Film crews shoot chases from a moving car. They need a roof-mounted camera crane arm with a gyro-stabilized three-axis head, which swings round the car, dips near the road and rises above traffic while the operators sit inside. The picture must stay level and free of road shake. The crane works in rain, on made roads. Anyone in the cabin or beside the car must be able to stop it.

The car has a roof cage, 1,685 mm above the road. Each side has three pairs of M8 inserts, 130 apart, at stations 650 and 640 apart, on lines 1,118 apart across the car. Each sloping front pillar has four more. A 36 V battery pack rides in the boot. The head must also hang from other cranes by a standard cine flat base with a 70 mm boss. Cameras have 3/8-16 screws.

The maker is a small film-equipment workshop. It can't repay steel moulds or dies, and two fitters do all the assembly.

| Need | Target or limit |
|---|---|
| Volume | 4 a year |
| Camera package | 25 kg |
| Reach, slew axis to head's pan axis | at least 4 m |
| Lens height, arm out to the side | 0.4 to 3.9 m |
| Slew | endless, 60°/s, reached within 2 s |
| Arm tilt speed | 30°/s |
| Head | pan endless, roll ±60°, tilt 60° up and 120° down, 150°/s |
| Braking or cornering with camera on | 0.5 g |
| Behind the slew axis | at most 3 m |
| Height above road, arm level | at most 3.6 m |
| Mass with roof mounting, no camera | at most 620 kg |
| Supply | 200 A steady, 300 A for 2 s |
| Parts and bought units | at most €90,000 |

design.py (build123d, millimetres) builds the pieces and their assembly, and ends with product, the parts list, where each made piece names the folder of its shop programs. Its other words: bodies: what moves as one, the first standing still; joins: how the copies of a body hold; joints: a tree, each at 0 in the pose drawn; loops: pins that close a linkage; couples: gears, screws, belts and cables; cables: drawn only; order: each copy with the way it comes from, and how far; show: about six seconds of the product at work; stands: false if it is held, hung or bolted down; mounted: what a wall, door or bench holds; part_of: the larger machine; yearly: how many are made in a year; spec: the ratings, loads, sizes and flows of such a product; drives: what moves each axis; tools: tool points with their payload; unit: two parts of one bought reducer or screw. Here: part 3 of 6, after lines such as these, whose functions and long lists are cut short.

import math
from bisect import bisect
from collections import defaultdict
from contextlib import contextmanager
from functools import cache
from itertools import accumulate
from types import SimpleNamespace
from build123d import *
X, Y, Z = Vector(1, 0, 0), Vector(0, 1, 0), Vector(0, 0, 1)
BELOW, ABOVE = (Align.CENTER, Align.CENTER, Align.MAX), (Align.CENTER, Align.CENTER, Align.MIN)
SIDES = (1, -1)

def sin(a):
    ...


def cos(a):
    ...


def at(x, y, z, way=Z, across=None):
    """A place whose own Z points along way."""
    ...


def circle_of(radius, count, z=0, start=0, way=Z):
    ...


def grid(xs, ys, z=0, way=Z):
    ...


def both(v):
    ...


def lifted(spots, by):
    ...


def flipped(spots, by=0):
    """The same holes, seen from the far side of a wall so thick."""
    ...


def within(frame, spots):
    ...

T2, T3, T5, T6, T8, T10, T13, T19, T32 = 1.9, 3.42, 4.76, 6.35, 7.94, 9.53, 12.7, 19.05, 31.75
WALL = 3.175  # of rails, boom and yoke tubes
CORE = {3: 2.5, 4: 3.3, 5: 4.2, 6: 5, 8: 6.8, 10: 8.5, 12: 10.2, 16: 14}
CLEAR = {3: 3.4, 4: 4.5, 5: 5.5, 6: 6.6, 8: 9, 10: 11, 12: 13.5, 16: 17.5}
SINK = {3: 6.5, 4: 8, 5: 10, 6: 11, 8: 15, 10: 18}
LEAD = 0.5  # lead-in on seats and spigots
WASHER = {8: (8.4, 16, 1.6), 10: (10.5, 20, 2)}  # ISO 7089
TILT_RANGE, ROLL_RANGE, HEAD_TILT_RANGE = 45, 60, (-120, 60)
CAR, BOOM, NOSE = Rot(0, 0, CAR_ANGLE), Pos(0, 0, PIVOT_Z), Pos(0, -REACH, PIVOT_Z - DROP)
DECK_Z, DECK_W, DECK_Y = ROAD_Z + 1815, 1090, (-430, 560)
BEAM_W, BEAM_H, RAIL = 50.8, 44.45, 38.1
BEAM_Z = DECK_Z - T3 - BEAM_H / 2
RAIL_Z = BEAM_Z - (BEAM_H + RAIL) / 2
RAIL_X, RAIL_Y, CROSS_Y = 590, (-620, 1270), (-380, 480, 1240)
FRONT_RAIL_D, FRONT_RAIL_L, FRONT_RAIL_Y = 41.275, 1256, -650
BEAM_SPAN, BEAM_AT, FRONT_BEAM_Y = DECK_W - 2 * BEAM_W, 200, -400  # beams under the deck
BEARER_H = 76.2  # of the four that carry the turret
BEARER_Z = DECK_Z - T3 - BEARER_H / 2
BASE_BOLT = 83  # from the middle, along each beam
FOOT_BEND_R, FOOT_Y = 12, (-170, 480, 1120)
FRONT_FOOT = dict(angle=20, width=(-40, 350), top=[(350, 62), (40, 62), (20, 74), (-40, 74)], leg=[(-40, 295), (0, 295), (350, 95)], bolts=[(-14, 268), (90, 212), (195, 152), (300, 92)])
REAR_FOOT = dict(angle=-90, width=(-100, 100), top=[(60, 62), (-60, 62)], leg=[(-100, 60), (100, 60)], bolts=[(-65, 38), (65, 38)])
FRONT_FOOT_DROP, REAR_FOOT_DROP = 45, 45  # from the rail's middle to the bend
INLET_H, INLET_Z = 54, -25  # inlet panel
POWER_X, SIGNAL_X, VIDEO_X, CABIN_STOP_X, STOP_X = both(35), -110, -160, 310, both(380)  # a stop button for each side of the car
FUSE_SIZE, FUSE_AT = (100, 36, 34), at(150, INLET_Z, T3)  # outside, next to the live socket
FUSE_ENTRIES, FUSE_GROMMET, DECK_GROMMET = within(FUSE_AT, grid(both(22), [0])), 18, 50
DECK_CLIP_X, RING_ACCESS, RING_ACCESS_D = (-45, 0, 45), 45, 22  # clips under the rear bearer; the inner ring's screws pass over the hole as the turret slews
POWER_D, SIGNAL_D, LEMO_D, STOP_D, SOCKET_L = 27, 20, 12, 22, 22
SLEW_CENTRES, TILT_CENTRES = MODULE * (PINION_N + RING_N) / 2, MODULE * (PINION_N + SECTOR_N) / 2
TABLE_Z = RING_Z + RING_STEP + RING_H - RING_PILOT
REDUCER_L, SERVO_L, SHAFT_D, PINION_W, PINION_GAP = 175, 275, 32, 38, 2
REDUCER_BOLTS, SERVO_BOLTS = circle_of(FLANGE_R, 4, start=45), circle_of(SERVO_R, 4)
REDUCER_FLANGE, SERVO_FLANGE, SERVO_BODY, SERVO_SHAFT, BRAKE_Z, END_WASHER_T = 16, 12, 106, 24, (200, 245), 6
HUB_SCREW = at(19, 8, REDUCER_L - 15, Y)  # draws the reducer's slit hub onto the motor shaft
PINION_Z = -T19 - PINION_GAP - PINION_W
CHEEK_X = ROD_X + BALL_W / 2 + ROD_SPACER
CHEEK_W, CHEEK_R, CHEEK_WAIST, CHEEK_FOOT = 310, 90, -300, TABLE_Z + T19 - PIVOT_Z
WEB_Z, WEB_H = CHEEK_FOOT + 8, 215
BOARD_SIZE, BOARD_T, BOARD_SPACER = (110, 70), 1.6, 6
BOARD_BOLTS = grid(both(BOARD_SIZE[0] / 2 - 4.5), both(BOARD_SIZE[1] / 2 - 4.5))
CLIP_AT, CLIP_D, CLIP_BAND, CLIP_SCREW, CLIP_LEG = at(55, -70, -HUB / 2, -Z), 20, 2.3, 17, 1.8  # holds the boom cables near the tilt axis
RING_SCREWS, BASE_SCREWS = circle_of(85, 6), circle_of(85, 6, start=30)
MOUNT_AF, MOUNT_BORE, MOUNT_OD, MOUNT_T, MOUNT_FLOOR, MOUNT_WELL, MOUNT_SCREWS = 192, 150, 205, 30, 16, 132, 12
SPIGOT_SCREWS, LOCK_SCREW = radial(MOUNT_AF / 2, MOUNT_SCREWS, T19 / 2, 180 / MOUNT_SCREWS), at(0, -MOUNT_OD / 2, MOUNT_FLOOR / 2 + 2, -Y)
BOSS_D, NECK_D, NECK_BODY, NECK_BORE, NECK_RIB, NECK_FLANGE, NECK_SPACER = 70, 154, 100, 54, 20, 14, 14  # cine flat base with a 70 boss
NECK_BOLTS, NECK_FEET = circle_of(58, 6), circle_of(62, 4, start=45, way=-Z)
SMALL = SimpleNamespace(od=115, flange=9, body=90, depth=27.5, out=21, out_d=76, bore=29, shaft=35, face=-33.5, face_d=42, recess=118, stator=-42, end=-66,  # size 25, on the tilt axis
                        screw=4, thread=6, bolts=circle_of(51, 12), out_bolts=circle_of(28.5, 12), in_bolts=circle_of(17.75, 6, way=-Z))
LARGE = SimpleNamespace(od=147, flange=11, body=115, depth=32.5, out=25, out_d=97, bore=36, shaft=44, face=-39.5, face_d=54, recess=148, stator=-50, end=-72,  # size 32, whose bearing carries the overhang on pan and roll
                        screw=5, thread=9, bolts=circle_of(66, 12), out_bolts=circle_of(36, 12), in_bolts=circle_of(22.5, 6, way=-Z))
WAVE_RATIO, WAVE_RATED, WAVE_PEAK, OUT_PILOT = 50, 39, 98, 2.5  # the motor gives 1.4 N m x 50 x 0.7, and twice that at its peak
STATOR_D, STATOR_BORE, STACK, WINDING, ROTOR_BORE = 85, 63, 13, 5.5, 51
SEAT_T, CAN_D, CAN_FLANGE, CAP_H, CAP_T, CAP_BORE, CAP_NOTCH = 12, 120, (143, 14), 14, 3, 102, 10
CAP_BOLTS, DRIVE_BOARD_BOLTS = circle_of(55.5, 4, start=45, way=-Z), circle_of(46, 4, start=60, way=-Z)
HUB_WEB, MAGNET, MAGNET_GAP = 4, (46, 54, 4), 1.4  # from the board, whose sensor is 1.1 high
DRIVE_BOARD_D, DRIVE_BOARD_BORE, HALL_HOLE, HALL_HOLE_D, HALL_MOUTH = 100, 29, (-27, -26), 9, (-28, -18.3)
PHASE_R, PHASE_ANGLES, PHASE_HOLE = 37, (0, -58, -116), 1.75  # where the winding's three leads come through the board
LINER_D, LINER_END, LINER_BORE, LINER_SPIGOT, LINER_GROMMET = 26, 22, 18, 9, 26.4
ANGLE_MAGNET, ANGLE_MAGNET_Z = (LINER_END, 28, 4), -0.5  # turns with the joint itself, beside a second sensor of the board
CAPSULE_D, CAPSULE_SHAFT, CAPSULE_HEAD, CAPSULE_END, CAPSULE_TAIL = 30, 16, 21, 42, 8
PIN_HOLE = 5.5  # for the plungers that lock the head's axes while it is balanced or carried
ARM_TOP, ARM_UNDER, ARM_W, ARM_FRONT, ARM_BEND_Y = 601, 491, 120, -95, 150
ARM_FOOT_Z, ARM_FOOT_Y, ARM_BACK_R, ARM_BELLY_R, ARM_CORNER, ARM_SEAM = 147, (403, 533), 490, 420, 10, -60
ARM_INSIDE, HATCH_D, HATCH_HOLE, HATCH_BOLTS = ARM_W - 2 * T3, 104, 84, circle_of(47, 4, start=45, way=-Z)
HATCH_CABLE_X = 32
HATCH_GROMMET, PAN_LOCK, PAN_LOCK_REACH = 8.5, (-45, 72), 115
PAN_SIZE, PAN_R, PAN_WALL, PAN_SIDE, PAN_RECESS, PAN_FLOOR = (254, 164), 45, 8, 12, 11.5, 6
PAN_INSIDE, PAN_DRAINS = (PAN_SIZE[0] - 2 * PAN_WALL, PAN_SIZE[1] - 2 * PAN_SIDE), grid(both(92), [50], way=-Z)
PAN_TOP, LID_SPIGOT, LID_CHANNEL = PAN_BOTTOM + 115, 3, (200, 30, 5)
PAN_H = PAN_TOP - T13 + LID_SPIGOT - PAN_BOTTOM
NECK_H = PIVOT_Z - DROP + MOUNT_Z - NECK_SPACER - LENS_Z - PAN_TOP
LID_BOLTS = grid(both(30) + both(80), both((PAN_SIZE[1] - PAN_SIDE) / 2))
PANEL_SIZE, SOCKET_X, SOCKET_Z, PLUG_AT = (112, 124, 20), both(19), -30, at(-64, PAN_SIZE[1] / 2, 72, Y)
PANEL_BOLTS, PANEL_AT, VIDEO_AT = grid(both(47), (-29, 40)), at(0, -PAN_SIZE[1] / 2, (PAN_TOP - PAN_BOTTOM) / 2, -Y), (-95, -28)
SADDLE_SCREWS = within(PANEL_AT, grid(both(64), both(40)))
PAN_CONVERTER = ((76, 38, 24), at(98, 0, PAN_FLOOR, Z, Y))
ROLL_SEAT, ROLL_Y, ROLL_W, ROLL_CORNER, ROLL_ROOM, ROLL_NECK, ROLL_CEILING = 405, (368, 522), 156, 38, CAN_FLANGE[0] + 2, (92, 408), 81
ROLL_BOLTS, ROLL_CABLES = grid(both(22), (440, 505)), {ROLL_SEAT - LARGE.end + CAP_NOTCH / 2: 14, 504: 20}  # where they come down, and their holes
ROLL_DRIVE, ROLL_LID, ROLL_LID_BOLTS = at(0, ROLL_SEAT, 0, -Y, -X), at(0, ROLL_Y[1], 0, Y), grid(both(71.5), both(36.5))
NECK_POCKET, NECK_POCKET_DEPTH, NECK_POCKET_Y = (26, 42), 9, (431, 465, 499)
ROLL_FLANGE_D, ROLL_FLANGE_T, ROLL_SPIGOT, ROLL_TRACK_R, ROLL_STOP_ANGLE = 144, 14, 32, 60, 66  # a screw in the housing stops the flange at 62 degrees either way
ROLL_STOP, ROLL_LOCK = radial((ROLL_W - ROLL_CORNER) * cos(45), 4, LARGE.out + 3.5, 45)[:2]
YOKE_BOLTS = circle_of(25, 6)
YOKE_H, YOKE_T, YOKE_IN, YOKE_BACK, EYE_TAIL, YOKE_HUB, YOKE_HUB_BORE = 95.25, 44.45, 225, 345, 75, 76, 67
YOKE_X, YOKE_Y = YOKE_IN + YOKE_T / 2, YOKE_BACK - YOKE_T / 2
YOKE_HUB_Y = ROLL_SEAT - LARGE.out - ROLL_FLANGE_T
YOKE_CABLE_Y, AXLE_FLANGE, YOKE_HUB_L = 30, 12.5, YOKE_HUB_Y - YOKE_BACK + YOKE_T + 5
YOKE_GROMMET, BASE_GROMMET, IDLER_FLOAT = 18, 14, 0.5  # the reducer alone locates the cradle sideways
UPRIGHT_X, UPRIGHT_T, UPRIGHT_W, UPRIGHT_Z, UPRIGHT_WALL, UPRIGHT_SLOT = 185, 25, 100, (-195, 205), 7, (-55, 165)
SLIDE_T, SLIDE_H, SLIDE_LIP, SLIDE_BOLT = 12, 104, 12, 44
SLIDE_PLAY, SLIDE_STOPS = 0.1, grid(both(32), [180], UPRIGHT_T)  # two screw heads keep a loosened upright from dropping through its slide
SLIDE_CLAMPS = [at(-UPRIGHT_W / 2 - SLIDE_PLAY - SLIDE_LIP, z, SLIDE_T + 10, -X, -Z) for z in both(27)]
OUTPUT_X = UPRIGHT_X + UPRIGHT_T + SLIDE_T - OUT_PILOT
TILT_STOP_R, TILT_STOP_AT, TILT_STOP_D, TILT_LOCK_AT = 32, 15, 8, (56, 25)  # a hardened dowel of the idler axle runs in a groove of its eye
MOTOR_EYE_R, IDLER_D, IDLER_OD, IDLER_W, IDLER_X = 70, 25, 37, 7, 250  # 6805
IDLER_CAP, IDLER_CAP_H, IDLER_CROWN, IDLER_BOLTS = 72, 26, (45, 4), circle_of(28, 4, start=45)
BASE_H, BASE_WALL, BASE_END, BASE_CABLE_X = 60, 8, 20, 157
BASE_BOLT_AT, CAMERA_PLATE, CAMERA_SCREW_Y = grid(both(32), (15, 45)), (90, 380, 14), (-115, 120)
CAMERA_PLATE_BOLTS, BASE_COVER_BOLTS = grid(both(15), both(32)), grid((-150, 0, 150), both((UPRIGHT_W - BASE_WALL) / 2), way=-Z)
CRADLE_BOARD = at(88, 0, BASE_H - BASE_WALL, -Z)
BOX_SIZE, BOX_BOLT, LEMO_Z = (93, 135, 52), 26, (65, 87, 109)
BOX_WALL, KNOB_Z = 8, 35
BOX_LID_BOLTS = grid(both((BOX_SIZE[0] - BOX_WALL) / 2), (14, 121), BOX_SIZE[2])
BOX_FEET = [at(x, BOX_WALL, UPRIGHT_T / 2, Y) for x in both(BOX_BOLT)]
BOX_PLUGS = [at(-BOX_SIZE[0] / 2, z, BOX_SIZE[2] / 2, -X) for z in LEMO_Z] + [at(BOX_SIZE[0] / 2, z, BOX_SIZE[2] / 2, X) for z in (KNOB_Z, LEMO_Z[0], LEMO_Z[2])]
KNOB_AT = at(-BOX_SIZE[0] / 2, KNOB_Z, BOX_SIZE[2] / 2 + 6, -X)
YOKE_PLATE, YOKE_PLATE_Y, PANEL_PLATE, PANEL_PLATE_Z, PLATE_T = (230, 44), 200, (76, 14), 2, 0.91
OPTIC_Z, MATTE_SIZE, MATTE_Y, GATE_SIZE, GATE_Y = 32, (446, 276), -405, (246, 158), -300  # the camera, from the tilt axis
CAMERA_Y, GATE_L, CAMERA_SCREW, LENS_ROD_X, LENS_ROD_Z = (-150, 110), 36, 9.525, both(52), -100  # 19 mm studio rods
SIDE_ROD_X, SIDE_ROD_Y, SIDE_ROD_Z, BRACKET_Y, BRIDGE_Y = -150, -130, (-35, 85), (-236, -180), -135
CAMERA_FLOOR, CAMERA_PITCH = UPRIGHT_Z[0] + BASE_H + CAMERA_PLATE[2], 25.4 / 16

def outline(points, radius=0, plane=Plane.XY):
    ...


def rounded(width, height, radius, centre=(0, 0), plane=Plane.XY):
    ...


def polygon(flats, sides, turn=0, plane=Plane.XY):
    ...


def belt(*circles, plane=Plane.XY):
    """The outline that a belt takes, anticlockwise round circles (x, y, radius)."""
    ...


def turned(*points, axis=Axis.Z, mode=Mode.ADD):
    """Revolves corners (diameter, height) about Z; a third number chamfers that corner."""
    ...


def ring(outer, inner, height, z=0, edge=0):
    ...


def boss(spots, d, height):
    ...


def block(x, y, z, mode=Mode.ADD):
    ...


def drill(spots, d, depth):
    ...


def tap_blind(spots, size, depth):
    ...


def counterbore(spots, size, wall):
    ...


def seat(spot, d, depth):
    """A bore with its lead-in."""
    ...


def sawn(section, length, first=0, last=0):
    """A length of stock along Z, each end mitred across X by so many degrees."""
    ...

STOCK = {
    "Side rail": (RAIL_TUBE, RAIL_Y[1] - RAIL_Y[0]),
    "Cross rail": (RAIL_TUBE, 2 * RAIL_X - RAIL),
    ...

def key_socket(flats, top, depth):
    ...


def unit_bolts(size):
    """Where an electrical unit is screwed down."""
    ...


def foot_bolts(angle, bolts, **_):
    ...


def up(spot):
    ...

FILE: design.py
def make_mount_ring():
    with BuildPart() as mount:
        extrude(polygon(MOUNT_AF, MOUNT_SCREWS), T19)
        seat(at(0, 0, 0, -Z), MOUNT_BORE, T19)
        drill(lifted(RING_SCREWS, T19), 8, T19)
        drill(SPIGOT_SCREWS, CLEAR[6], MOUNT_AF / 4)
    return mount.part


def make_mount_plate():
    top = MOUNT_T + T19 - 1
    with BuildPart() as mount:
        turned((BOSS_D, 0, 1), (MOUNT_OD, 0, 5), (MOUNT_OD, MOUNT_T, 1), (MOUNT_BORE - 0.1, MOUNT_T), (MOUNT_BORE - 0.1, top, 1), (MOUNT_WELL, top), (MOUNT_WELL, MOUNT_FLOOR), (BOSS_D, MOUNT_FLOOR))
        drill(lifted(NECK_BOLTS, MOUNT_FLOOR), CLEAR[8], MOUNT_FLOOR)
        drill(within(Pos(0, 0, MOUNT_T), SPIGOT_SCREWS), 6, MOUNT_AF / 4)
        drill([LOCK_SCREW], 8, 24)
        drill([LOCK_SCREW], CORE[8], MOUNT_OD / 2)
    return mount.part


def make_lock_screw():
    tip = (BOSS_D - 0.1 - MOUNT_OD) / 2
    with BuildPart() as screw:
        turned((0, tip), (6, tip, 0.5), (6, -20), (8, -19), (8, 6), (16, 6), (16, 22, 2), (0, 22))
        boss([Rot(0, 0, 205) * at(-8, 0, 14, X)], 6, 46)
    return screw.part


def make_neck():
    """The head's flat base and boss, on a ribbed waist."""
    top = NECK_H + NECK_SPACER + MOUNT_FLOOR
    with BuildPart() as neck:
        with BuildSketch() as waist:
            Circle(NECK_BODY / 2)
            for turn in both(45):
                SlotOverall(NECK_D - 4, NECK_RIB, rotation=turn)
            fillet([v for v in waist.vertices() if Vector(v).length < NECK_BODY / 2 + 1 and abs(v.Y) > 1], 8)
        extrude(amount=NECK_H - NECK_FLANGE)
        turned((0, NECK_H - NECK_FLANGE), (NECK_D, NECK_H - NECK_FLANGE), (NECK_D, NECK_H, 1), (BOSS_D - 0.1, NECK_H), (BOSS_D - 0.1, top, 1), (0, top))
        Hole(NECK_BORE / 2)
        drill(lifted(NECK_BOLTS, NECK_H), 8, NECK_FLANGE)
        tap_blind(NECK_FEET, 8, 20)
        drill([at(0, NECK_BODY / 2, 5, Y)], 7, NECK_BODY / 2)  # drains the bore
    return neck.part

# ================================================================ head drive
def make_wave_housing(w):
    with BuildPart() as housing:
        turned((w.shaft + 0.9, -w.depth), (w.body - 0.03, -w.depth, 0.8), (w.body - 0.03, 0), (w.od, 0), (w.od, w.flange), (w.body, w.flange), (w.body, w.out - 3.5, 0.8), (w.out_d + 0.1, w.out - 3.5),
               (w.out_d + 0.1, 14), (w.out_d + 8.1, 10), (w.out_d + 0.1, 6), (w.out_d + 0.1, 2), (w.shaft + 0.1, 2), (w.shaft + 0.1, 1 - w.depth))
        drill(lifted(w.bolts, w.flange), CLEAR[w.screw], w.flange)
    return housing.part


def make_wave_output(w):
    with BuildPart() as output:
        turned((w.shaft + 0.9, 2.3), (w.out_d, 2.3), (w.out_d, 6), (w.out_d + 8, 10), (w.out_d, 14), (w.out_d, w.out, LEAD), (w.shaft + 0.9, w.out))
        drill(lifted(w.out_bolts, w.out), w.screw, w.thread)
    return output.part


def make_wave_input(w):
    with BuildPart() as shaft:
        turned((w.bore, w.face), (w.face_d, w.face), (w.face_d, -w.depth - 0.4), (w.shaft, -w.depth - 0.4), (w.shaft, w.out - 1, LEAD), (w.bore, w.out - 1))
        drill(lifted(w.in_bolts, -w.face), w.screw - 1, 4.5)
    return shaft.part


def make_stator():
    with BuildPart() as stator:
        ring(STATOR_D, STATOR_BORE, STACK, -STACK)
        with PolarLocations(STATOR_BORE / 2, 18):
            Box(2.4, 1.2, 4 * STACK, mode=Mode.SUBTRACT)
    return stator.part


def make_winding():
    with BuildPart() as winding:
        ring(STATOR_D - 4.4, STATOR_BORE + 2.6, WINDING, edge=1.2)
    return winding.part


def make_rotor():
    with BuildPart() as rotor:
        ring(STATOR_BORE - 1.2, ROTOR_BORE, STACK + 4, -STACK - 2)
        with PolarLocations(STATOR_BORE / 2, 20):
            Box(6, 0.5, 4 * STACK, mode=Mode.SUBTRACT)
    return rotor.part


def make_rotor_hub(w):
    """Centres on the reducer's input, and carries the rotor and the encoder's ring magnet. The large one is fluted for its screws."""
    rim, web, end = w.face + 3, w.face - HUB_WEB, w.end + MAGNET_GAP
    step, outside = end + MAGNET[2], max(56, w.face_d + 7)
    room = [(w.face_d, end), (w.face_d, web), (w.bore, web), (w.bore, w.face)] if w is SMALL else [(CAPSULE_D + 2, end), (CAPSULE_D + 2, w.face)]
    with BuildPart() as hub:
        turned((w.face_d + 0.02, rim, LEAD), (outside, rim), (outside, w.stator + 2), (ROTOR_BORE - 0.04, w.stator + 2), (ROTOR_BORE - 0.04, step, LEAD), (MAGNET[0] - 0.05, step), (MAGNET[0] - 0.05, end, 0.3),
               *room, (w.face_d + 0.02, w.face))
        drill(lifted(w.in_bolts, -web), CLEAR[w.screw - 1], HUB_WEB)
        if w is LARGE:
            drill(lifted(w.in_bolts, -end), SINK[4], web - end)
    return hub.part


def make_motor_can(w):
    (flange, thickness), floor = CAN_FLANGE, -w.depth - 1.5
    front = [(CAN_D, -SEAT_T, LEAD)] if w is SMALL else [(flange, -SEAT_T, LEAD), (flange, -SEAT_T - thickness, LEAD), (CAN_D + 4, -SEAT_T - thickness), (CAN_D + 4, floor - 4), (CAN_D, floor - 6)]
    with BuildPart() as can:
        turned((w.body + 0.05, -SEAT_T, LEAD), *front, (CAN_D, w.end, LEAD), (STATOR_D + 0.05, w.end, LEAD), (STATOR_D + 0.05, w.stator), (STATOR_D - 2.4, w.stator), (STATOR_D - 2.4, floor), (w.body + 0.05, floor))
        if w is SMALL:
            tap_blind(lifted(w.bolts, -SEAT_T), w.screw, 11)
        else:
            drill(lifted(w.bolts, -SEAT_T), w.screw, thickness)
        tap_blind(lifted(CAP_BOLTS + DRIVE_BOARD_BOLTS, -w.end), 3, 10)
    return can.part


def make_motor_cap():
    """Drawn from the can's end."""
    with BuildPart() as cap:
        turned((CAP_BORE, 0), (CAN_D, 0, LEAD), (CAN_D, -CAP_H, 1), (LINER_GROMMET, -CAP_H), (LINER_GROMMET, CAP_T - CAP_H), (CAP_BORE, CAP_T - CAP_H))
        drill(lifted(CAP_BOLTS, CAP_H), CLEAR[3], CAP_H)
        block(both(CAP_NOTCH / 2), (-CAN_D, 2 - CAP_BORE / 2), (-CAP_NOTCH, 0), Mode.SUBTRACT)
    return cap.part


def make_cap_grommet():
    """Slit; the cap's notch squeezes it round the lead, and a lip on each side of the rim keeps it in."""
    rim, half = (CAN_D - CAP_BORE) / 2, CAP_NOTCH / 2 + 0.2
    with BuildPart() as grommet:
        block(both(half), both(half), (-rim - 0.6, 0))
        for z in (0, -rim - 1.8):
            block(both(half + 1.5), (-half, half - 2.4), (z, z + 1.2))
        Hole(3.1)
    return grommet.part


def make_grommet(hole, wall, rubber=4):
    with BuildPart() as grommet:
        turned((hole - rubber, 1.5), (hole + 3, 1.5, 0.7), (hole + 3, 0), (hole, 0), (hole, -wall), (hole + 1.4, -wall), (hole - 1, -wall - 1.5), (hole - rubber, -wall - 1.5))
    return grommet.part


def make_cable_liner(w):
    """Turns with the joint: it keeps the cables off the reducer's spinning bore, and brings the joint's angle back to the board."""
    tail, step, top = w.end - CAP_H - 2, w.end + ANGLE_MAGNET_Z, w.out + LINER_SPIGOT
    with BuildPart() as liner:
        turned((LINER_BORE, tail), (LINER_END - 0.05, tail, LEAD), (LINER_END - 0.05, step), (LINER_D, step), (LINER_D, w.out), (LINER_END + 0.05, w.out), (LINER_END + 0.05, top, LEAD), (LINER_BORE, top))
    return liner.part


def make_capsule_case():
    """Turns with the arm."""
    step, end = LARGE.end + ANGLE_MAGNET_Z, LARGE.end - 6
    with BuildPart() as case:
        turned((0, CAPSULE_END), (CAPSULE_SHAFT, CAPSULE_END, 1), (CAPSULE_SHAFT, LARGE.out), (CAPSULE_D, LARGE.out), (CAPSULE_D, -62), (LINER_D, -64), (LINER_D, step), (LINER_END - 0.05, step), (LINER_END - 0.05, end, 0.3),
               (CAPSULE_SHAFT + 0.1, end), (CAPSULE_SHAFT + 0.1, -60.1), (20.1, -60.1), (20.1, 15.1), (0, 15.1))
    return case.part


def make_capsule_shaft():
    """Its head floats in the cap's grommet, which only keeps it from turning."""
    head, end = LARGE.end - 6.5, LARGE.end - CAP_H - CAPSULE_TAIL
    with BuildPart() as shaft:
        turned((0, 15), (20, 15), (20, -60), (CAPSULE_SHAFT, -60), (CAPSULE_SHAFT, head), (CAPSULE_HEAD, head), (CAPSULE_HEAD, end, 1), (0, end))
    return shaft.part


def make_drive_board():
    with BuildPart() as board:
        ring(DRIVE_BOARD_D, DRIVE_BOARD_BORE, BOARD_T)
        drill(within(Rot(180, 0, 0), lifted(DRIVE_BOARD_BOLTS, BOARD_T)), 3.2, BOARD_T)
        drill([at(*HALL_HOLE, BOARD_T)], HALL_HOLE_D, BOARD_T)
        drill([at(PHASE_R * cos(a), PHASE_R * sin(a), BOARD_T) for a in PHASE_ANGLES], PHASE_HOLE, BOARD_T)
    return board.part


def drive_seat(w, spot, recess):
    """What a housing needs for a head drive, with the output toward its recess."""
    drill([spot * Pos(0, 0, recess)], w.recess, recess)
    seat(spot, w.body, SEAT_T)
    drill(within(spot, w.bolts), CLEAR[w.screw], SEAT_T)


def output_seat(w, spot):
    """Centres a piece on a reducer's output."""
    seat(spot, w.out_d + 0.03, OUT_PILOT)


# ================================================================ head
def make_pan_housing():
    band = CAN_FLANGE[0] / 2 + 6.5
    with BuildPart() as housing:
        extrude(rounded(*PAN_SIZE, PAN_R), PAN_H)
        with BuildSketch(Plane.XY.offset(PAN_RECESS + SEAT_T)):
            RectangleRounded(*PAN_INSIDE, PAN_R - PAN_WALL)
            Circle(CAN_FLANGE[0] / 2 + 1)
        extrude(amount=PAN_H, mode=Mode.SUBTRACT)
        with BuildSketch(Plane.XY.offset(PAN_FLOOR)):  # a well at each end, with round corners
            RectangleRounded(*(v - 18 for v in PAN_INSIDE), PAN_R - PAN_WALL - 9)
            Rectangle(2 * band + 18, PAN_SIZE[1], mode=Mode.SUBTRACT)
            offset(amount=9)
        extrude(amount=PAN_H, mode=Mode.SUBTRACT)
        drive_seat(LARGE, at(0, 0, PAN_RECESS, -Z), PAN_RECESS)
        tap_blind(lifted(LID_BOLTS, PAN_H), 6, 18)
        drill(within(PANEL_AT, PANEL_BOLTS), 4, PAN_SIDE)
        tap_blind(SADDLE_SCREWS, 3, 8)
        drill(within(PANEL_AT, grid(SOCKET_X, [SOCKET_Z + 18])), 14, PAN_SIDE + 2)
        drill([PLUG_AT], SIGNAL_D + 0.5, PAN_SIDE)
        drill(within(PAN_CONVERTER[1], unit_bolts(PAN_CONVERTER[0])), 4, PAN_FLOOR)
        drill(PAN_DRAINS, 3.5, PAN_FLOOR)
        drill([at(*PAN_LOCK, 0, -Z)], PIN_HOLE, 9)
    return housing.part


def make_pan_lid():
    """Carries the whole head. It is closed under the neck's bore, and has a channel for the slip ring's leads."""
    with BuildPart() as lid:
        extrude(rounded(*PAN_SIZE, PAN_R, plane=Plane.XY.offset(LID_SPIGOT)), T13 - LID_SPIGOT)
        extrude(rounded(*(v - 0.2 for v in PAN_INSIDE), PAN_R - PAN_WALL - 0.1), LID_SPIGOT)
        extrude(rounded(*LID_CHANNEL[:2], 8), LID_CHANNEL[2], mode=Mode.SUBTRACT)
        drill(lifted(LID_BOLTS, T13), CLEAR[6], T13)
        drill(NECK_FEET, CLEAR[8], T13)
        drill(NECK_FEET, SINK[8], 4)
        drill([at(*VIDEO_AT, T13)], LEMO_D + 0.3, T13)
    return lid.part


def make_socket_panel():
    width, height, depth = PANEL_SIZE
    with BuildPart() as panel:
        extrude(rounded(width, height, 4), depth)
        chamfer(panel.edges().group_by(Axis.Z)[-1], 3)
        extrude(rounded(76, 80, 8, (0, -8)), depth - 3, mode=Mode.SUBTRACT)
        counterbore(lifted(PANEL_BOLTS, depth), 4, depth)
        drill(grid(SOCKET_X, [SOCKET_Z], depth), LEMO_D + 0.3, 3)
    return panel.part


def make_flap_socket():
    """A socket under a sprung rain flap."""
    with BuildPart() as socket:
        turned((0, -14), (LEMO_D, -14, 0.6), (LEMO_D, 0), (0, 0))
        extrude(rounded(32, 40, 4), 9)
        extrude(rounded(28, 26, 5, (0, -5)), 15)
        boss([at(-14, 14, 10, X)], 8, 28)
    return socket.part


def make_name_plate(size):
    with BuildPart() as plate:
        extrude(rounded(*size, 3), PLATE_T)
    return plate.part


def sweep_of(start, end, radius, inner):
    """Inner radius, centre and angles of a skin of the swept arm, which butts on the foot and on the level part."""
    a, b = Vector(start), Vector(end)
    centre = (a + b) / 2 + Z.cross(b - a).normalized() * math.sqrt(radius ** 2 - (b - a).length ** 2 / 4)
    first, last = math.degrees(math.asin((a - centre).Y / inner)), math.degrees(math.acos((b - centre).X / inner))
    return inner, centre, first, last - first


BACK = (ARM_FOOT_Y[1], ARM_FOOT_Z), (ARM_BEND_Y, ARM_TOP), ARM_BACK_R
BELLY = (ARM_FOOT_Y[0], ARM_FOOT_Z), (ARM_BEND_Y, ARM_UNDER), ARM_BELLY_R
ROLLED = {"Arm back": sweep_of(*BACK, ARM_BACK_R - T3), "Arm belly": sweep_of(*BELLY, ARM_BELLY_R)}  # inner radius, centre, start, sweep


def make_arm_side():
    with BuildPart() as side:
        with BuildSketch():
            with BuildLine():
                for start, end, radius in (BACK, BELLY):
                    RadiusArc(start, end, -radius)
                for back, belly in zip(BACK[:2], BELLY[:2]):
                    Line(back, belly)
            make_face()
        extrude(amount=T3)
    return side.part


def make_arm_cheek():
    """The side of the arm's level part, which meets the swept side in a seam at the bend."""
    with BuildPart() as side:
        block((ARM_SEAM, ARM_BEND_Y), (ARM_UNDER, ARM_TOP), (0, T3))
    return side.part


def make_arm_skin(name):
    radius, _, _, sweep_angle = ROLLED[name]
    with BuildPart() as sheet:
        revolve(outline([(radius, 0), (radius + T3, 0), (radius + T3, ARM_INSIDE), (radius, ARM_INSIDE)], plane=Plane.XZ), Axis.Z, sweep_angle)
    return sheet.part


def arm_plan(inset, end):
    """The arm from above, with its round front corners."""
    half, front, r = ARM_W / 2 - inset, ARM_FRONT + inset, ARM_CORNER + T3 - inset
    return belt((r - half, front + r, r), (half - r, front + r, r), (half, end, 0), (-half, end, 0))


def make_arm_front():
    with BuildPart() as front:
        extrude(arm_plan(0, ARM_SEAM), ARM_TOP - ARM_UNDER)
        extrude(arm_plan(T3, ARM_SEAM), ARM_TOP - ARM_UNDER, mode=Mode.SUBTRACT)
    return front.part


def make_arm_top():
    with BuildPart() as top:
        extrude(arm_plan(T3, ARM_BEND_Y), T10)
        Hole(CAPSULE_SHAFT / 2 + 0.25)
        output_seat(LARGE, at(0, 0, T10))
        drill(lifted(LARGE.out_bolts, T10), CLEAR[5], T10)
        drill([at(*PAN_LOCK, T10)], CLEAR[6], T10)
    return top.part


def make_arm_floor():
    with BuildPart() as floor:
        extrude(arm_plan(T3, ARM_BEND_Y), T5)
        Hole(HATCH_HOLE / 2)
        drill(HATCH_BOLTS, 3, T5)
        drill([at(*PAN_LOCK, T5)], 8, T5)
    return floor.part


def make_arm_hatch():
    with BuildPart() as hatch:
        ring(HATCH_D, 0, T2)
        drill(HATCH_BOLTS, CLEAR[3], T2)
        drill([at(HATCH_CABLE_X, 0, T2)], HATCH_GROMMET, T2)
    return hatch.part


def make_arm_foot():
    with BuildPart() as foot:
        extrude(rounded(ARM_W + 6, ARM_FOOT_Y[1] - ARM_FOOT_Y[0] + 8, 5, (0, sum(ARM_FOOT_Y) / 2)), T10)
        drill(lifted(ROLL_BOLTS, T10), 8, T10)
        for y, d in ROLL_CABLES.items():
            drill([at(0, y, T10)], d, T10)
    return foot.part


def roll_outline(plane):
    half, flat = ROLL_W / 2, ROLL_W / 2 - ROLL_CORNER
    return outline([(half, -flat), (half, flat), (flat, half), (-flat, half), (-half, flat), (-half, -flat), (-flat, -half), (flat, -half)], 4, plane)


def make_roll_housing():
    """Drawn in the head's axes; its screws go in from below, before the drive."""
    top, rear, (neck, neck_y) = ARM_FOOT_Z - T10, Plane.XZ.offset(-ROLL_Y[1]), ROLL_NECK
    with BuildPart() as housing:
        extrude(roll_outline(rear), ROLL_Y[1] - ROLL_Y[0])
        block(both(neck / 2), (neck_y, ROLL_Y[1]), (0, top))
        fillet([e for e in housing.edges().filter_by(Axis.Y) if abs(abs(e.center().X) - neck / 2) < 0.01 and e.center().Z < top - 1], 9)
        extrude(belt((0, 0, ROLL_ROOM / 2), *[(x, ROLL_CEILING - 8.5, 8.5) for x in both(29.5)], plane=rear), ROLL_Y[1] - ROLL_SEAT - SEAT_T, mode=Mode.SUBTRACT)
        drive_seat(LARGE, ROLL_DRIVE, ROLL_SEAT - ROLL_Y[0])
        for side in SIDES:
            for y in NECK_POCKET_Y:
                extrude(rounded(*NECK_POCKET, 7, (y, top - NECK_POCKET[1] / 2 - 7), Plane.YZ.offset(side * neck / 2)), -side * NECK_POCKET_DEPTH, mode=Mode.SUBTRACT)
        drill(lifted(ROLL_BOLTS, top), CLEAR[8], top)
        drill(flipped(ROLL_BOLTS, ROLL_W / 2), 14, ROLL_W / 2)
        for y, d in ROLL_CABLES.items():
            drill([at(0, y, top)], d, top)
        drill(within(ROLL_DRIVE, [ROLL_STOP, ROLL_LOCK]), 8, 12)
        tap_blind(within(ROLL_LID, ROLL_LID_BOLTS), 4, 10)
    return housing.part


def make_roll_lid():
    with BuildPart() as lid:
        extrude(roll_outline(Plane.XY), T3)
        drill(lifted(ROLL_LID_BOLTS, T3), CLEAR[4], T3)
    return lid.part


def make_roll_flange():
    """Between the reducer's output and the yoke's hub; drawn about the reducer's seat."""
    back, front, track = LARGE.out - OUT_PILOT, LARGE.out + ROLL_FLANGE_T, [45 + a for a in (-ROLL_STOP_ANGLE, 0, ROLL_STOP_ANGLE)]
    with BuildPart() as flange:
        turned((LINER_END, back), (ROLL_FLANGE_D, back), (ROLL_FLANGE_D, front), (ROLL_SPIGOT - 0.04, front), (ROLL_SPIGOT - 0.04, front + 3, LEAD), (LINER_END, front + 3))
        output_seat(LARGE, at(0, 0, back, -Z))
        with BuildSketch(Plane.XY.offset(back)) as cut:
            Polygon((0, 0), *[(ROLL_FLANGE_D * cos(a), ROLL_FLANGE_D * sin(a)) for a in track], align=None)
            Circle(ROLL_TRACK_R, mode=Mode.SUBTRACT)
            fillet([v for v in cut.vertices() if Vector(v).length < ROLL_TRACK_R + 1 and abs(v.Y) > 1], 3.3)
        extrude(amount=front - back, mode=Mode.SUBTRACT)
        counterbore(lifted(LARGE.out_bolts, front), 5, ROLL_FLANGE_T)
        drill(lifted(YOKE_BOLTS, front), 8, ROLL_FLANGE_T)
        drill([ROLL_LOCK], PIN_HOLE, 20)
    return flange.part


def make_yoke_back():
    with BuildPart() as back:
        sawn(*STOCK["Yoke back"])
        drill([at(YOKE_T / 2, 0, YOKE_X, X)], YOKE_HUB + 0.1, YOKE_T)
    return back.part


def make_yoke_arm():
    with BuildPart() as arm:
        sawn(*STOCK["Yoke arm"])
        drill([at(YOKE_T / 2, 0, YOKE_Y - YOKE_CABLE_Y, X)], YOKE_GROMMET, WALL)
    return arm.part


def make_yoke_hub():
    """Goes through the yoke's back, and is welded to both its walls."""
    with BuildPart() as hub:
        turned((ROLL_SPIGOT, 0, LEAD), (YOKE_HUB, 0), (YOKE_HUB, YOKE_HUB_L, LEAD), (YOKE_HUB_BORE, YOKE_HUB_L, LEAD), (YOKE_HUB_BORE, T13), (ROLL_SPIGOT, T13))
        drill([at(YOKE_HUB / 2, 0, YOKE_HUB_Y - YOKE_Y, X)], YOKE_GROMMET, T10)
        drill(lifted(YOKE_BOLTS, T13), CLEAR[8], T13)
    return hub.part


def yoke_eye(radius):
    """Drawn about the tilt axis, from the yoke's inner face, with X toward its arm."""
    extrude(belt((0, 0, radius), (EYE_TAIL, -YOKE_H / 2, 0), (EYE_TAIL, YOKE_H / 2, 0)), YOKE_T)


def make_eye_blank(radius):
    """An eye as it is welded on; its seats are cut in the finished yoke."""
    with BuildPart() as blank:
        yoke_eye(radius)
    return blank.part


def make_motor_eye():
    recess = OUTPUT_X + SMALL.out - YOKE_IN
    with BuildPart() as eye:
        yoke_eye(MOTOR_EYE_R)
        drive_seat(SMALL, at(0, 0, recess, -Z), recess)
        drill([at(0, 0, YOKE_T)], CAN_D + 1, YOKE_T - recess - SEAT_T)
    return eye.part


def make_idler_eye():
    recess, (low, high) = OUTPUT_X + AXLE_FLANGE + 2 - YOKE_IN, HEAD_TILT_RANGE
    with BuildPart() as eye:
        yoke_eye(YOKE_H / 2)
        drill([at(0, 0, 0, -Z)], SMALL.out_d + 3, recess)
        with BuildSketch(Plane.XY.offset(recess)):
            SlotArc(CenterArc((0, 0), TILT_STOP_R, 180 - TILT_STOP_AT + low - 1, high - low + 2, mode=Mode.PRIVATE), TILT_STOP_D + 1)
        extrude(amount=7, mode=Mode.SUBTRACT)
        Hole(IDLER_OD / 2 - 1.5)
        seat(at(0, 0, YOKE_T), IDLER_OD + 0.02, YOKE_IN + YOKE_T - IDLER_X + IDLER_FLOAT)
        tap_blind(lifted(IDLER_BOLTS, YOKE_T), 4, 11)
        lock = [at(TILT_LOCK_AT[0], -TILT_LOCK_AT[1], YOKE_T)]
        drill(lock, CORE[8], YOKE_T)
        drill(lock, 8, 14)
    return eye.part


def make_idler_axle():
    shoulder = IDLER_X - OUTPUT_X
    end = shoulder + 2 * IDLER_W - 0.3
    with BuildPart() as axle:
        turned((0, 0), (SMALL.out_d, 0, LEAD), (SMALL.out_d, AXLE_FLANGE, LEAD), (28, AXLE_FLANGE), (28, shoulder), (IDLER_D + 0.01, shoulder), (IDLER_D + 0.01, end, LEAD), (0, end))
        drill(lifted(SMALL.out_bolts, AXLE_FLANGE), 4, AXLE_FLANGE)
        drill(circle_of(TILT_STOP_R, 1, AXLE_FLANGE, -TILT_STOP_AT), TILT_STOP_D, AXLE_FLANGE)
        tap_blind([at(0, 0, end)], 8, 17)
    return axle.part


def make_idler_cap():
    spigot = IDLER_X + 2 * IDLER_W + IDLER_FLOAT - YOKE_IN - YOKE_T
    with BuildPart() as cap:
        turned((IDLER_OD - 4, spigot), (IDLER_OD - 0.1, spigot, LEAD), (IDLER_OD - 0.1, 0), (IDLER_CAP, 0), (IDLER_CAP, IDLER_CAP_H, 3), (0, IDLER_CAP_H), (0, 12), (IDLER_OD - 4, 12))
        turned((0, IDLER_CAP_H), (IDLER_CROWN[0], IDLER_CAP_H), (IDLER_CROWN[0], IDLER_CAP_H + IDLER_CROWN[1], 1.5), (0, IDLER_CAP_H + IDLER_CROWN[1]))
        drill(lifted(IDLER_BOLTS, IDLER_CAP_H), CLEAR[4], IDLER_CAP_H)
        drill(lifted(IDLER_BOLTS, IDLER_CAP_H), SINK[4], IDLER_CAP_H - 16)
    return cap.part


def make_slide():
    """On the tilt axis; an upright slides between its lips, and is screwed tight at the height that balances the camera."""
    half = UPRIGHT_W / 2 + SLIDE_PLAY
    with BuildPart() as slide:
        extrude(rounded(2 * (half + SLIDE_LIP), SLIDE_H, 5), SLIDE_T + 20)
        block(both(half), both(SLIDE_H), (SLIDE_T, SLIDE_T + 20), Mode.SUBTRACT)
        Hole(LINER_END / 2)
        output_seat(SMALL, at(0, 0, 0, -Z))
        counterbore(lifted(SMALL.out_bolts, SLIDE_T), 4, SLIDE_T)
        drill([at(*TILT_LOCK_AT, 0, -Z)], PIN_HOLE, 9)
        drill(grid([0], both(SLIDE_BOLT), SLIDE_T), 8, SLIDE_T)
        drill(SLIDE_CLAMPS, 8, SLIDE_LIP)
    return slide.part


def make_clamp_lever():
    """Its tip bears on the upright's edge, and holds the setting while the slide's screws are loose."""
    tip = -SLIDE_LIP - SLIDE_PLAY
    with BuildPart() as lever:
        turned((0, tip), (8, tip, 1), (8, 4), (13.5, 4), (13.5, 18), (19, 20), (19, 34, 2), (9, 34), (9, 36), (0, 36))
        extrude(belt((0, 0, 8), (-14, 42, 5), plane=Plane.XY.offset(25)), 7)
    return lever.part


def make_upright():
    """A milled channel, drawn about the tilt axis from its inner face."""
    low, high = UPRIGHT_Z
    with BuildPart() as upright:
        extrude(rounded(UPRIGHT_W, high - low, 3, (0, (low + high) / 2)), UPRIGHT_T)
        extrude(rounded(UPRIGHT_W - 2 * UPRIGHT_WALL, high - low - BASE_H - 24, 8, (0, (low + high + BASE_H - 16) / 2)), UPRIGHT_T - UPRIGHT_WALL, mode=Mode.SUBTRACT)
        extrude(belt(*[(0, z, CLEAR[8] / 2) for z in UPRIGHT_SLOT]), UPRIGHT_T, mode=Mode.SUBTRACT)
        counterbore(within(Pos(0, low, UPRIGHT_T), BASE_BOLT_AT), 6, UPRIGHT_T)
        tap_blind([at(x, high, UPRIGHT_T / 2, Y) for x in both(BOX_BOLT)], 5, 11)
        drill(SLIDE_STOPS, 4, UPRIGHT_WALL)
    return upright.part


def make_cradle_base():
    with BuildPart() as base:
        Box(2 * UPRIGHT_X, UPRIGHT_W, BASE_H, align=ABOVE)
        extrude(rounded(2 * (UPRIGHT_X - BASE_END), UPRIGHT_W - 2 * BASE_WALL, 8), BASE_H - BASE_WALL, mode=Mode.SUBTRACT)
        for side in SIDES:
            tap_blind(within(at(side * UPRIGHT_X, 0, 0, side * X, side * Y), BASE_BOLT_AT), 6, 14)
        tap_blind(BASE_COVER_BOLTS, 4, 10)
        drill(lifted(CAMERA_PLATE_BOLTS, BASE_H), CLEAR[6], BASE_WALL)
        drill(within(CRADLE_BOARD, BOARD_BOLTS), 3, BASE_WALL)
        drill(grid(both(BASE_CABLE_X), [0], BASE_H), BASE_GROMMET, BASE_WALL)
    return base.part


def make_base_cover():
    with BuildPart() as cover:
        extrude(rounded(2 * (UPRIGHT_X + UPRIGHT_T), UPRIGHT_W, 3), T3)
        drill(BASE_COVER_BOLTS, CLEAR[4], T3)
    return cover.part


def make_camera_plate():
    width, length, height = CAMERA_PLATE
    with BuildPart() as plate:
        extrude(rounded(width, length, 8), height)
        drill(lifted(CAMERA_PLATE_BOLTS, height), 6, height)
        for y in CAMERA_SCREW_Y:  # slots for 3/8-16 camera screws, to balance fore and aft
            extrude(belt((0, y - 40, 5), (0, y + 40, 5)), height, mode=Mode.SUBTRACT)
    return plate.part


def make_connector_box():
    """Stands on an upright: X across it, Y up, Z toward the camera."""
    width, height, depth = BOX_SIZE
    with BuildPart() as case:
        extrude(rounded(width, height, 4, (0, height / 2)), depth)
        extrude(rounded(width - 2 * BOX_WALL, height - 2 * BOX_WALL, 7, (0, height / 2), Plane.XY.offset(4)), depth, mode=Mode.SUBTRACT)
        drill(BOX_FEET, CLEAR[5], BOX_WALL)
        drill(lifted(BOX_FEET, height - BOX_WALL), 10, BOX_WALL)
        drill(BOX_PLUGS + [KNOB_AT], LEMO_D + 0.3, BOX_WALL)
        tap_blind(BOX_LID_BOLTS, 3, 9)
    return case.part


def make_box_lid():
    with BuildPart() as lid:
        extrude(rounded(*BOX_SIZE[:2], 4, (0, BOX_SIZE[1] / 2)), T2)
        drill(lifted(BOX_LID_BOLTS, T2 - BOX_SIZE[2]), CLEAR[3], T2)
    return lid.part


def make_trim_knob():
    with BuildPart() as knob:
        turned((0, -SOCKET_L), (LEMO_D, -SOCKET_L, 0.6), (LEMO_D, 0), (18, 0), (18, 14), (30, 16), (30, 40, 5), (0, 40))
    return knob.part


# ================================================================ the camera that it carries, about the tilt axis
def along_lens(y, x=0, z=OPTIC_Z):
    return at(x, y, z, -Y)


def make_camera_body():
    with BuildPart() as body:
        extrude(rounded(170, 215, 22, (0, OPTIC_Z - 5), Plane.XZ.offset(-CAMERA_Y[1])), CAMERA_Y[1] - CAMERA_Y[0])
        chamfer(body.edges().group_by(Axis.Y)[0], 10)
        block(both(68), (BRIDGE_Y, 150), (CAMERA_FLOOR, OPTIC_Z - 110))
        block(both(30), (-135, -60), (OPTIC_Z, 170))
        boss([at(40, -110, 172, -X)], 52, 150)
        boss([at(-105, -110, 172, -X)], 62, 44)
        boss([at(-127, -110, 172, Y)], 40, 55)
        boss([at(-85, y, z, -X) for y, z in ((-90, 80), (-95, -20))], 46, 26)
        boss([at(-85, 20, 30, -X)], 110, 12)
        drill([at(0, y, CAMERA_FLOOR, -Z) for y in CAMERA_SCREW_Y], CAMERA_SCREW, 14)
    return body.part


def make_camera_magazine():
    top = OPTIC_Z + 102.5
    with BuildPart() as magazine:
        extrude(belt((CAMERA_Y[1], -40, 0), (235, 40, 105), (215, 85, 90), (CAMERA_Y[1], 170, 0), plane=Plane.YZ), 50, both=True)
        extrude(belt((-50, top, 0), (CAMERA_Y[1] + 30, top, 0), (35, 200, 55), plane=Plane.YZ), 58, both=True)
    return magazine.part


def make_camera_lens():
    length = CAMERA_Y[0] - GATE_Y - GATE_L
    with BuildPart() as lens:
        for d, start, end in ((90, 0, length), (124, 14, 40), (132, 48, 76), (150, 84, length)):
            boss([along_lens(CAMERA_Y[0] - start)], d, end - start)
    return lens.part


def make_camera_glass():
    with BuildPart() as glass:
        boss([along_lens(GATE_Y + GATE_L)], 140, 6)
    return glass.part


def make_matte_box():
    with BuildPart() as shade:
        for grow, mode in ((0, Mode.ADD), (-14, Mode.SUBTRACT)):
            loft([rounded(w + grow, h + grow, 14 + grow / 2, (0, OPTIC_Z), Plane.XZ.offset(-y)) for (w, h), y in (([v + 34 for v in GATE_SIZE], GATE_Y), (MATTE_SIZE, MATTE_Y))], mode=mode)
        extrude(rounded(*[v + 34 for v in GATE_SIZE], 14, (0, OPTIC_Z), Plane.XZ.offset(-GATE_Y)), -GATE_L)
        extrude(rounded(*GATE_SIZE, 4, (0, OPTIC_Z), Plane.XZ.offset(-GATE_Y)), 4 - GATE_L, mode=Mode.SUBTRACT)
        drill([along_lens(GATE_Y)], 140, GATE_L)
        block(both(64), (GATE_Y, GATE_Y + GATE_L), (LENS_ROD_Z - 14, OPTIC_Z - 90))
    return shade.part


def make_lens_rod(d, length):
    with BuildPart() as rod:
        ring(d, 0, length, edge=1)
    return rod.part


def make_rod_bracket():
    """Joins the two side rods that carry the matte box and the focus motor."""
    with BuildPart() as bracket:
        for y in BRACKET_Y:
            extrude(belt(*[(SIDE_ROD_X, z, 15) for z in SIDE_ROD_Z], plane=Plane.XZ.offset(-y)), 16)
        block((SIDE_ROD_X - 12, SIDE_ROD_X + 12), (BRACKET_Y[0] - 16, BRACKET_Y[1]), (SIDE_ROD_Z[0] + 12, SIDE_ROD_Z[0] + 45))
        boss([at(SIDE_ROD_X, sum(BRACKET_Y) / 2 - 8, SIDE_ROD_Z[0] + 28, -X)], 28, 26)
        block((SIDE_ROD_X, -75), (BRACKET_Y[0] - 16, BRACKET_Y[0]), (OPTIC_Z - 12, OPTIC_Z + 12))
        drill([along_lens(GATE_Y, SIDE_ROD_X, z) for z in SIDE_ROD_Z], 15, -GATE_Y)
    return bracket.part


def make_camera_screw():
    with BuildPart() as screw:
        turned((0, -25.4), (CAMERA_SCREW, -25.4, 0.8), (CAMERA_SCREW, 0), (20, 0), (20, 6, 1), (0, 6))
        key_socket(6, 6, 4)
    return screw.part


# ================================================================ where each copy goes, and in what order
SPOTS, MEMBERS, JOINS, STANDARD, ORDER = defaultdict(list), defaultdict(list), [], {}, [[]]


def place(name, body, spot):
    SPOTS[name].append(spot)
    MEMBERS[body].append(f"{name}-{len(SPOTS[name])}")
    return MEMBERS[body][-1]


def step(copies, way, travel, onward=()):
    move = lambda vector: [round(v, 6) + 0 for v in vector]
    ORDER[-1].append({"put": copies, **({"path": [move(Vector(way) * travel), *map(move, onward)]} if onward else {"from": move(way), "travel": travel})})


def put(name, body, spots, way=None, travel=150, onward=(), **joins):
    """Sets copies on a body. They come in from way, or along their own Z, and are joined to the copies named."""
    spots = [spots] if isinstance(spots, Location) else spots
    copies, ways = [place(name, body, spot) for spot in spots], defaultdict(list)
    for copy, spot in zip(copies, spots):
        ways[tuple(round(v, 6) for v in way or up(spot))].append(copy)
    for direction, together in ways.items():
        step(together, direction, travel, onward)
    JOINS.extend([copy, other, kind] for kind, others in joins.items() for other in others for copy in copies)
    return copies


def unit(spot, parts, way=None, travel=150):
    """A bought unit, its parts each on their body: (name, body) or (name, body, own place)."""
    copies = [place(name, body, spot * own[0] if own else spot) for name, body, *own in parts]
    step(copies, way or up(spot), travel)
    return copies


@contextmanager
def aside(name, way, travel=300):
    """What is built on the bench first, and then brought in as one."""
    ORDER.append([])
    yield
    steps = ORDER.pop()
    ORDER[-1].append({"group": name, "steps": steps})
    step([f"@{name}"], way, travel)


def standard(name, code, body, spots, travel, **joins):
    STANDARD[name] = code
    return put(name, body, spots, travel=travel, **joins)


def screws(size, length, body, spots, onward=()):
    return standard(f"Cap screw M{size}x{length}", f"ISO4762 M{size}x{length}", body, spots, length + 2, onward=onward)


def buttons(size, length, body, spots):
    return standard(f"Button screw M{size}x{length}", f"ISO7380 M{size}x{length}", body, spots, length + 2)


def washers(size, body, spots):
    standard(f"Washer M{size}", f"ISO7089 M{size}", body, spots, 5)
    return lifted(spots, WASHER[size][2])


def bolts(size, length, grip, body, spots):
    screws(size, length, body, spots)
    standard(f"Lock nut M{size}", f"ISO10511 M{size}", body, flipped(spots, grip), length - grip + 2)


def socket(name, d, wall, body, spots, onward=()):
    put(name, body, spots, travel=SOCKET_L + 5)
    put(f"Panel nut M{d}", body, flipped(spots, wall), travel=SOCKET_L - wall + 1, onward=onward)


def electrical(name, size, body, spot):
    put(name, body, spot, travel=60)
    screws(4, 8, body, within(spot, lifted(unit_bolts(size), 3)))

def controller(body, spot):
    put("Board spacer", body, within(spot, BOARD_BOLTS), travel=10)
    put("Controller board", body, spot * Pos(0, 0, BOARD_SPACER), travel=60)
    screws(3, 12, body, within(spot, lifted(BOARD_BOLTS, BOARD_SPACER + BOARD_T)))


def beside(x, y=0, z=0, way=1):
    """A place that faces outward from the middle plane, with its Y up."""
    side = way * math.copysign(1, x)
    return at(x, y, z, side * X, side * Y)


def copies(name, piece):
    return [spot * piece for spot in SPOTS[name]]


# ---- roof platform: one weldment
def platform():
    ahead, across = up(CAR * at(0, 0, 0, -Y)), up(CAR * at(0, 0, 0, X))
    rails = put("Side rail", "frame", CAR * at(RAIL_X, RAIL_Y[0], RAIL_Z, Y), Z)
    cross = put("Cross rail", "frame", [CAR * at(RAIL / 2 - RAIL_X, y, RAIL_Z, X) for y in CROSS_Y], Z, weld=rails)
    rails += put("Side rail", "frame", CAR * at(-RAIL_X, RAIL_Y[0], RAIL_Z, Y), Z, weld=cross)
    feet = []
    for side, rail, name in zip(SIDES, rails, ("Right front foot", "Left front foot")):
        front, *rear = [CAR * beside(side * (RAIL_X + RAIL / 2), y, RAIL_Z - drop) for y, drop in ((FRONT_RAIL_Y, FRONT_FOOT_DROP), *((y, REAR_FOOT_DROP) for y in FOOT_Y))]
        feet += put(name, "frame", front, weld=[rail])
        put("Rear foot", "frame", rear, weld=[rail])
        mirrored = {**FRONT_FOOT, "bolts": [(side * u, v) for u, v in FRONT_FOOT["bolts"]]}
        ROOF_BOLTS.extend(within(front, foot_bolts(**mirrored)) + [s * b for s in rear for b in foot_bolts(**REAR_FOOT)])
    front = put("Front rail", "frame", CAR * at(-FRONT_RAIL_L / 2, FRONT_RAIL_Y, RAIL_Z, X), across, FRONT_RAIL_L + 20, weld=feet)
    sides = put("Deck side", "frame", [CAR * at(x, DECK_Y[0] - BEAM_H / 2, BEAM_Z, Y, Z) for x in both((DECK_W - BEAM_W) / 2)], Z, weld=cross[:2])
    beams = put("Long beam", "frame", [CAR * at(-BEAM_SPAN / 2, y, BEARER_Z, X, Z) for y in both(BEAM_AT)], Z, weld=sides)
    beams += put("Front beam", "frame", CAR * at(-BEAM_SPAN / 2, FRONT_BEAM_Y, BEAM_Z, X, Z), Z, weld=sides)
    short = put("Short beam", "frame", [CAR * at(x, BEAM_W / 2 - BEAM_AT, BEARER_Z, Y, Z) for x in both(BEAM_AT)], Z, weld=beams[:2])
    deck = put("Deck", "frame", CAR * Pos(0, 0, DECK_Z - T3), weld=sides + beams + short)
    for beam, a, b in zip(beams[:2] + short, 2 * [both(BASE_BOLT)] + [[x] for x in both(BEAM_AT)], [[y] for y in both(BEAM_AT)] + 2 * [both(BASE_BOLT)]):
        put("Crush sleeve", "frame", within(CAR, grid(a, b, BEARER_Z - BEARER_H / 2)), Z, 85, weld=[beam])
    panel = put("Inlet panel", "frame", INLET, weld=deck + sides)
    put("Deck grommet", "frame", CAR * Pos(0, 0, DECK_Z), travel=15, snap=deck)
    clips = within(CAR, grid(DECK_CLIP_X, [BEAM_AT], BEARER_Z - BEARER_H / 2, -Z))
    put("Cable clip", "frame", clips, travel=20)
    screws(5, 12, "frame", [clip * Pos(CLIP_SCREW, 0, CLIP_LEG) for clip in clips])
    put("Front rail plug", "frame", [CAR * beside(x, FRONT_RAIL_Y, RAIL_Z) for x in both(FRONT_RAIL_L / 2)], travel=20, press=front)
    for side, rail in zip(SIDES, rails):
        put("Rail plug", "frame", CAR * at(side * RAIL_X, RAIL_Y[1], RAIL_Z, -Y) * Rot(180, 0, 0), -ahead, 20, press=[rail])
    face = INLET * Pos(0, INLET_Z, T3)
    for name, d, xs in (("Power socket", POWER_D, POWER_X), ("Signal socket", SIGNAL_D, [SIGNAL_X]), ("Video socket", LEMO_D, [VIDEO_X]), ("Stop socket", LEMO_D, [CABIN_STOP_X]),
                        ("Stop button", STOP_D, STOP_X)):
        socket(name, d, T3, "frame", within(face, grid(xs, [0])))
    put("Stop contacts", "frame", within(face, grid(STOP_X, [0])), ahead, 10)
    put("Fuse grommet", "frame", within(INLET, FUSE_ENTRIES), travel=15, snap=panel)
    put("Fuse", "frame", INLET * FUSE_AT, travel=40)
    bolts(4, 12, 3 + T3, "frame", within(INLET * FUSE_AT, lifted(unit_bolts(FUSE_SIZE), 3)))


INLET, ROOF_BOLTS = CAR * at(0, DECK_Y[1] - T3, DECK_Z - T3, Y, -X), []
platform()

# ---- turret
TABLE = Pos(0, 0, TABLE_Z)
RIGHT, LEFT = BOOM * beside(CHEEK_X), BOOM * beside(-CHEEK_X)
SLEW_DRIVE, TILT_DRIVE = TABLE * at(-SLEW_CENTRES, 0, T19), RIGHT * at(0, -TILT_CENTRES, T19, Z, -Y)
WEBS = [BOOM * at(0, s * CHEEK_W / 2, WEB_Z, s * Y, -s * X) for s in both(-1)]


def crane_drive(axis, spot, spin):
    """Servo, planetary reducer and pinion; spin sets the pinion's teeth in mesh."""
    pinion, rotor, shaft = f"{axis} pinion", f"{axis} rotor", Rot(0, 0, spin)
    with aside(f"{axis} reducer", up(spot), 100):
        unit(spot, [("Reducer housing", "turret"), ("Reducer output", pinion, shaft), ("Reducer input", rotor)])
        put("Pinion", pinion, spot * shaft * Pos(0, 0, PINION_Z), -up(spot), PINION_W + 5)
        end = spot * at(0, 0, PINION_Z, -Z)
        put("End washer", pinion, end, travel=10)
        screws(10, 25, pinion, end * Pos(0, 0, END_WASHER_T))
    screws(10, 35, "turret", within(spot, lifted(REDUCER_BOLTS, REDUCER_FLANGE)))
    motor = spot * Pos(0, 0, REDUCER_L)
    shaft = unit(motor, [("Servo case", "turret"), ("Servo brake", "turret"), ("Servo encoder", "turret"), ("Servo rotor", rotor)], travel=60)[-1]
    JOINS.append([shaft.replace("Servo rotor", "Reducer input"), shaft, "clamp"])
    screws(6, 20, rotor, spot * HUB_SCREW, [90 * up(spot * HUB_SCREW)])
    screws(8, 30, "turret", within(motor, lifted(SERVO_BOLTS, SERVO_FLANGE)))
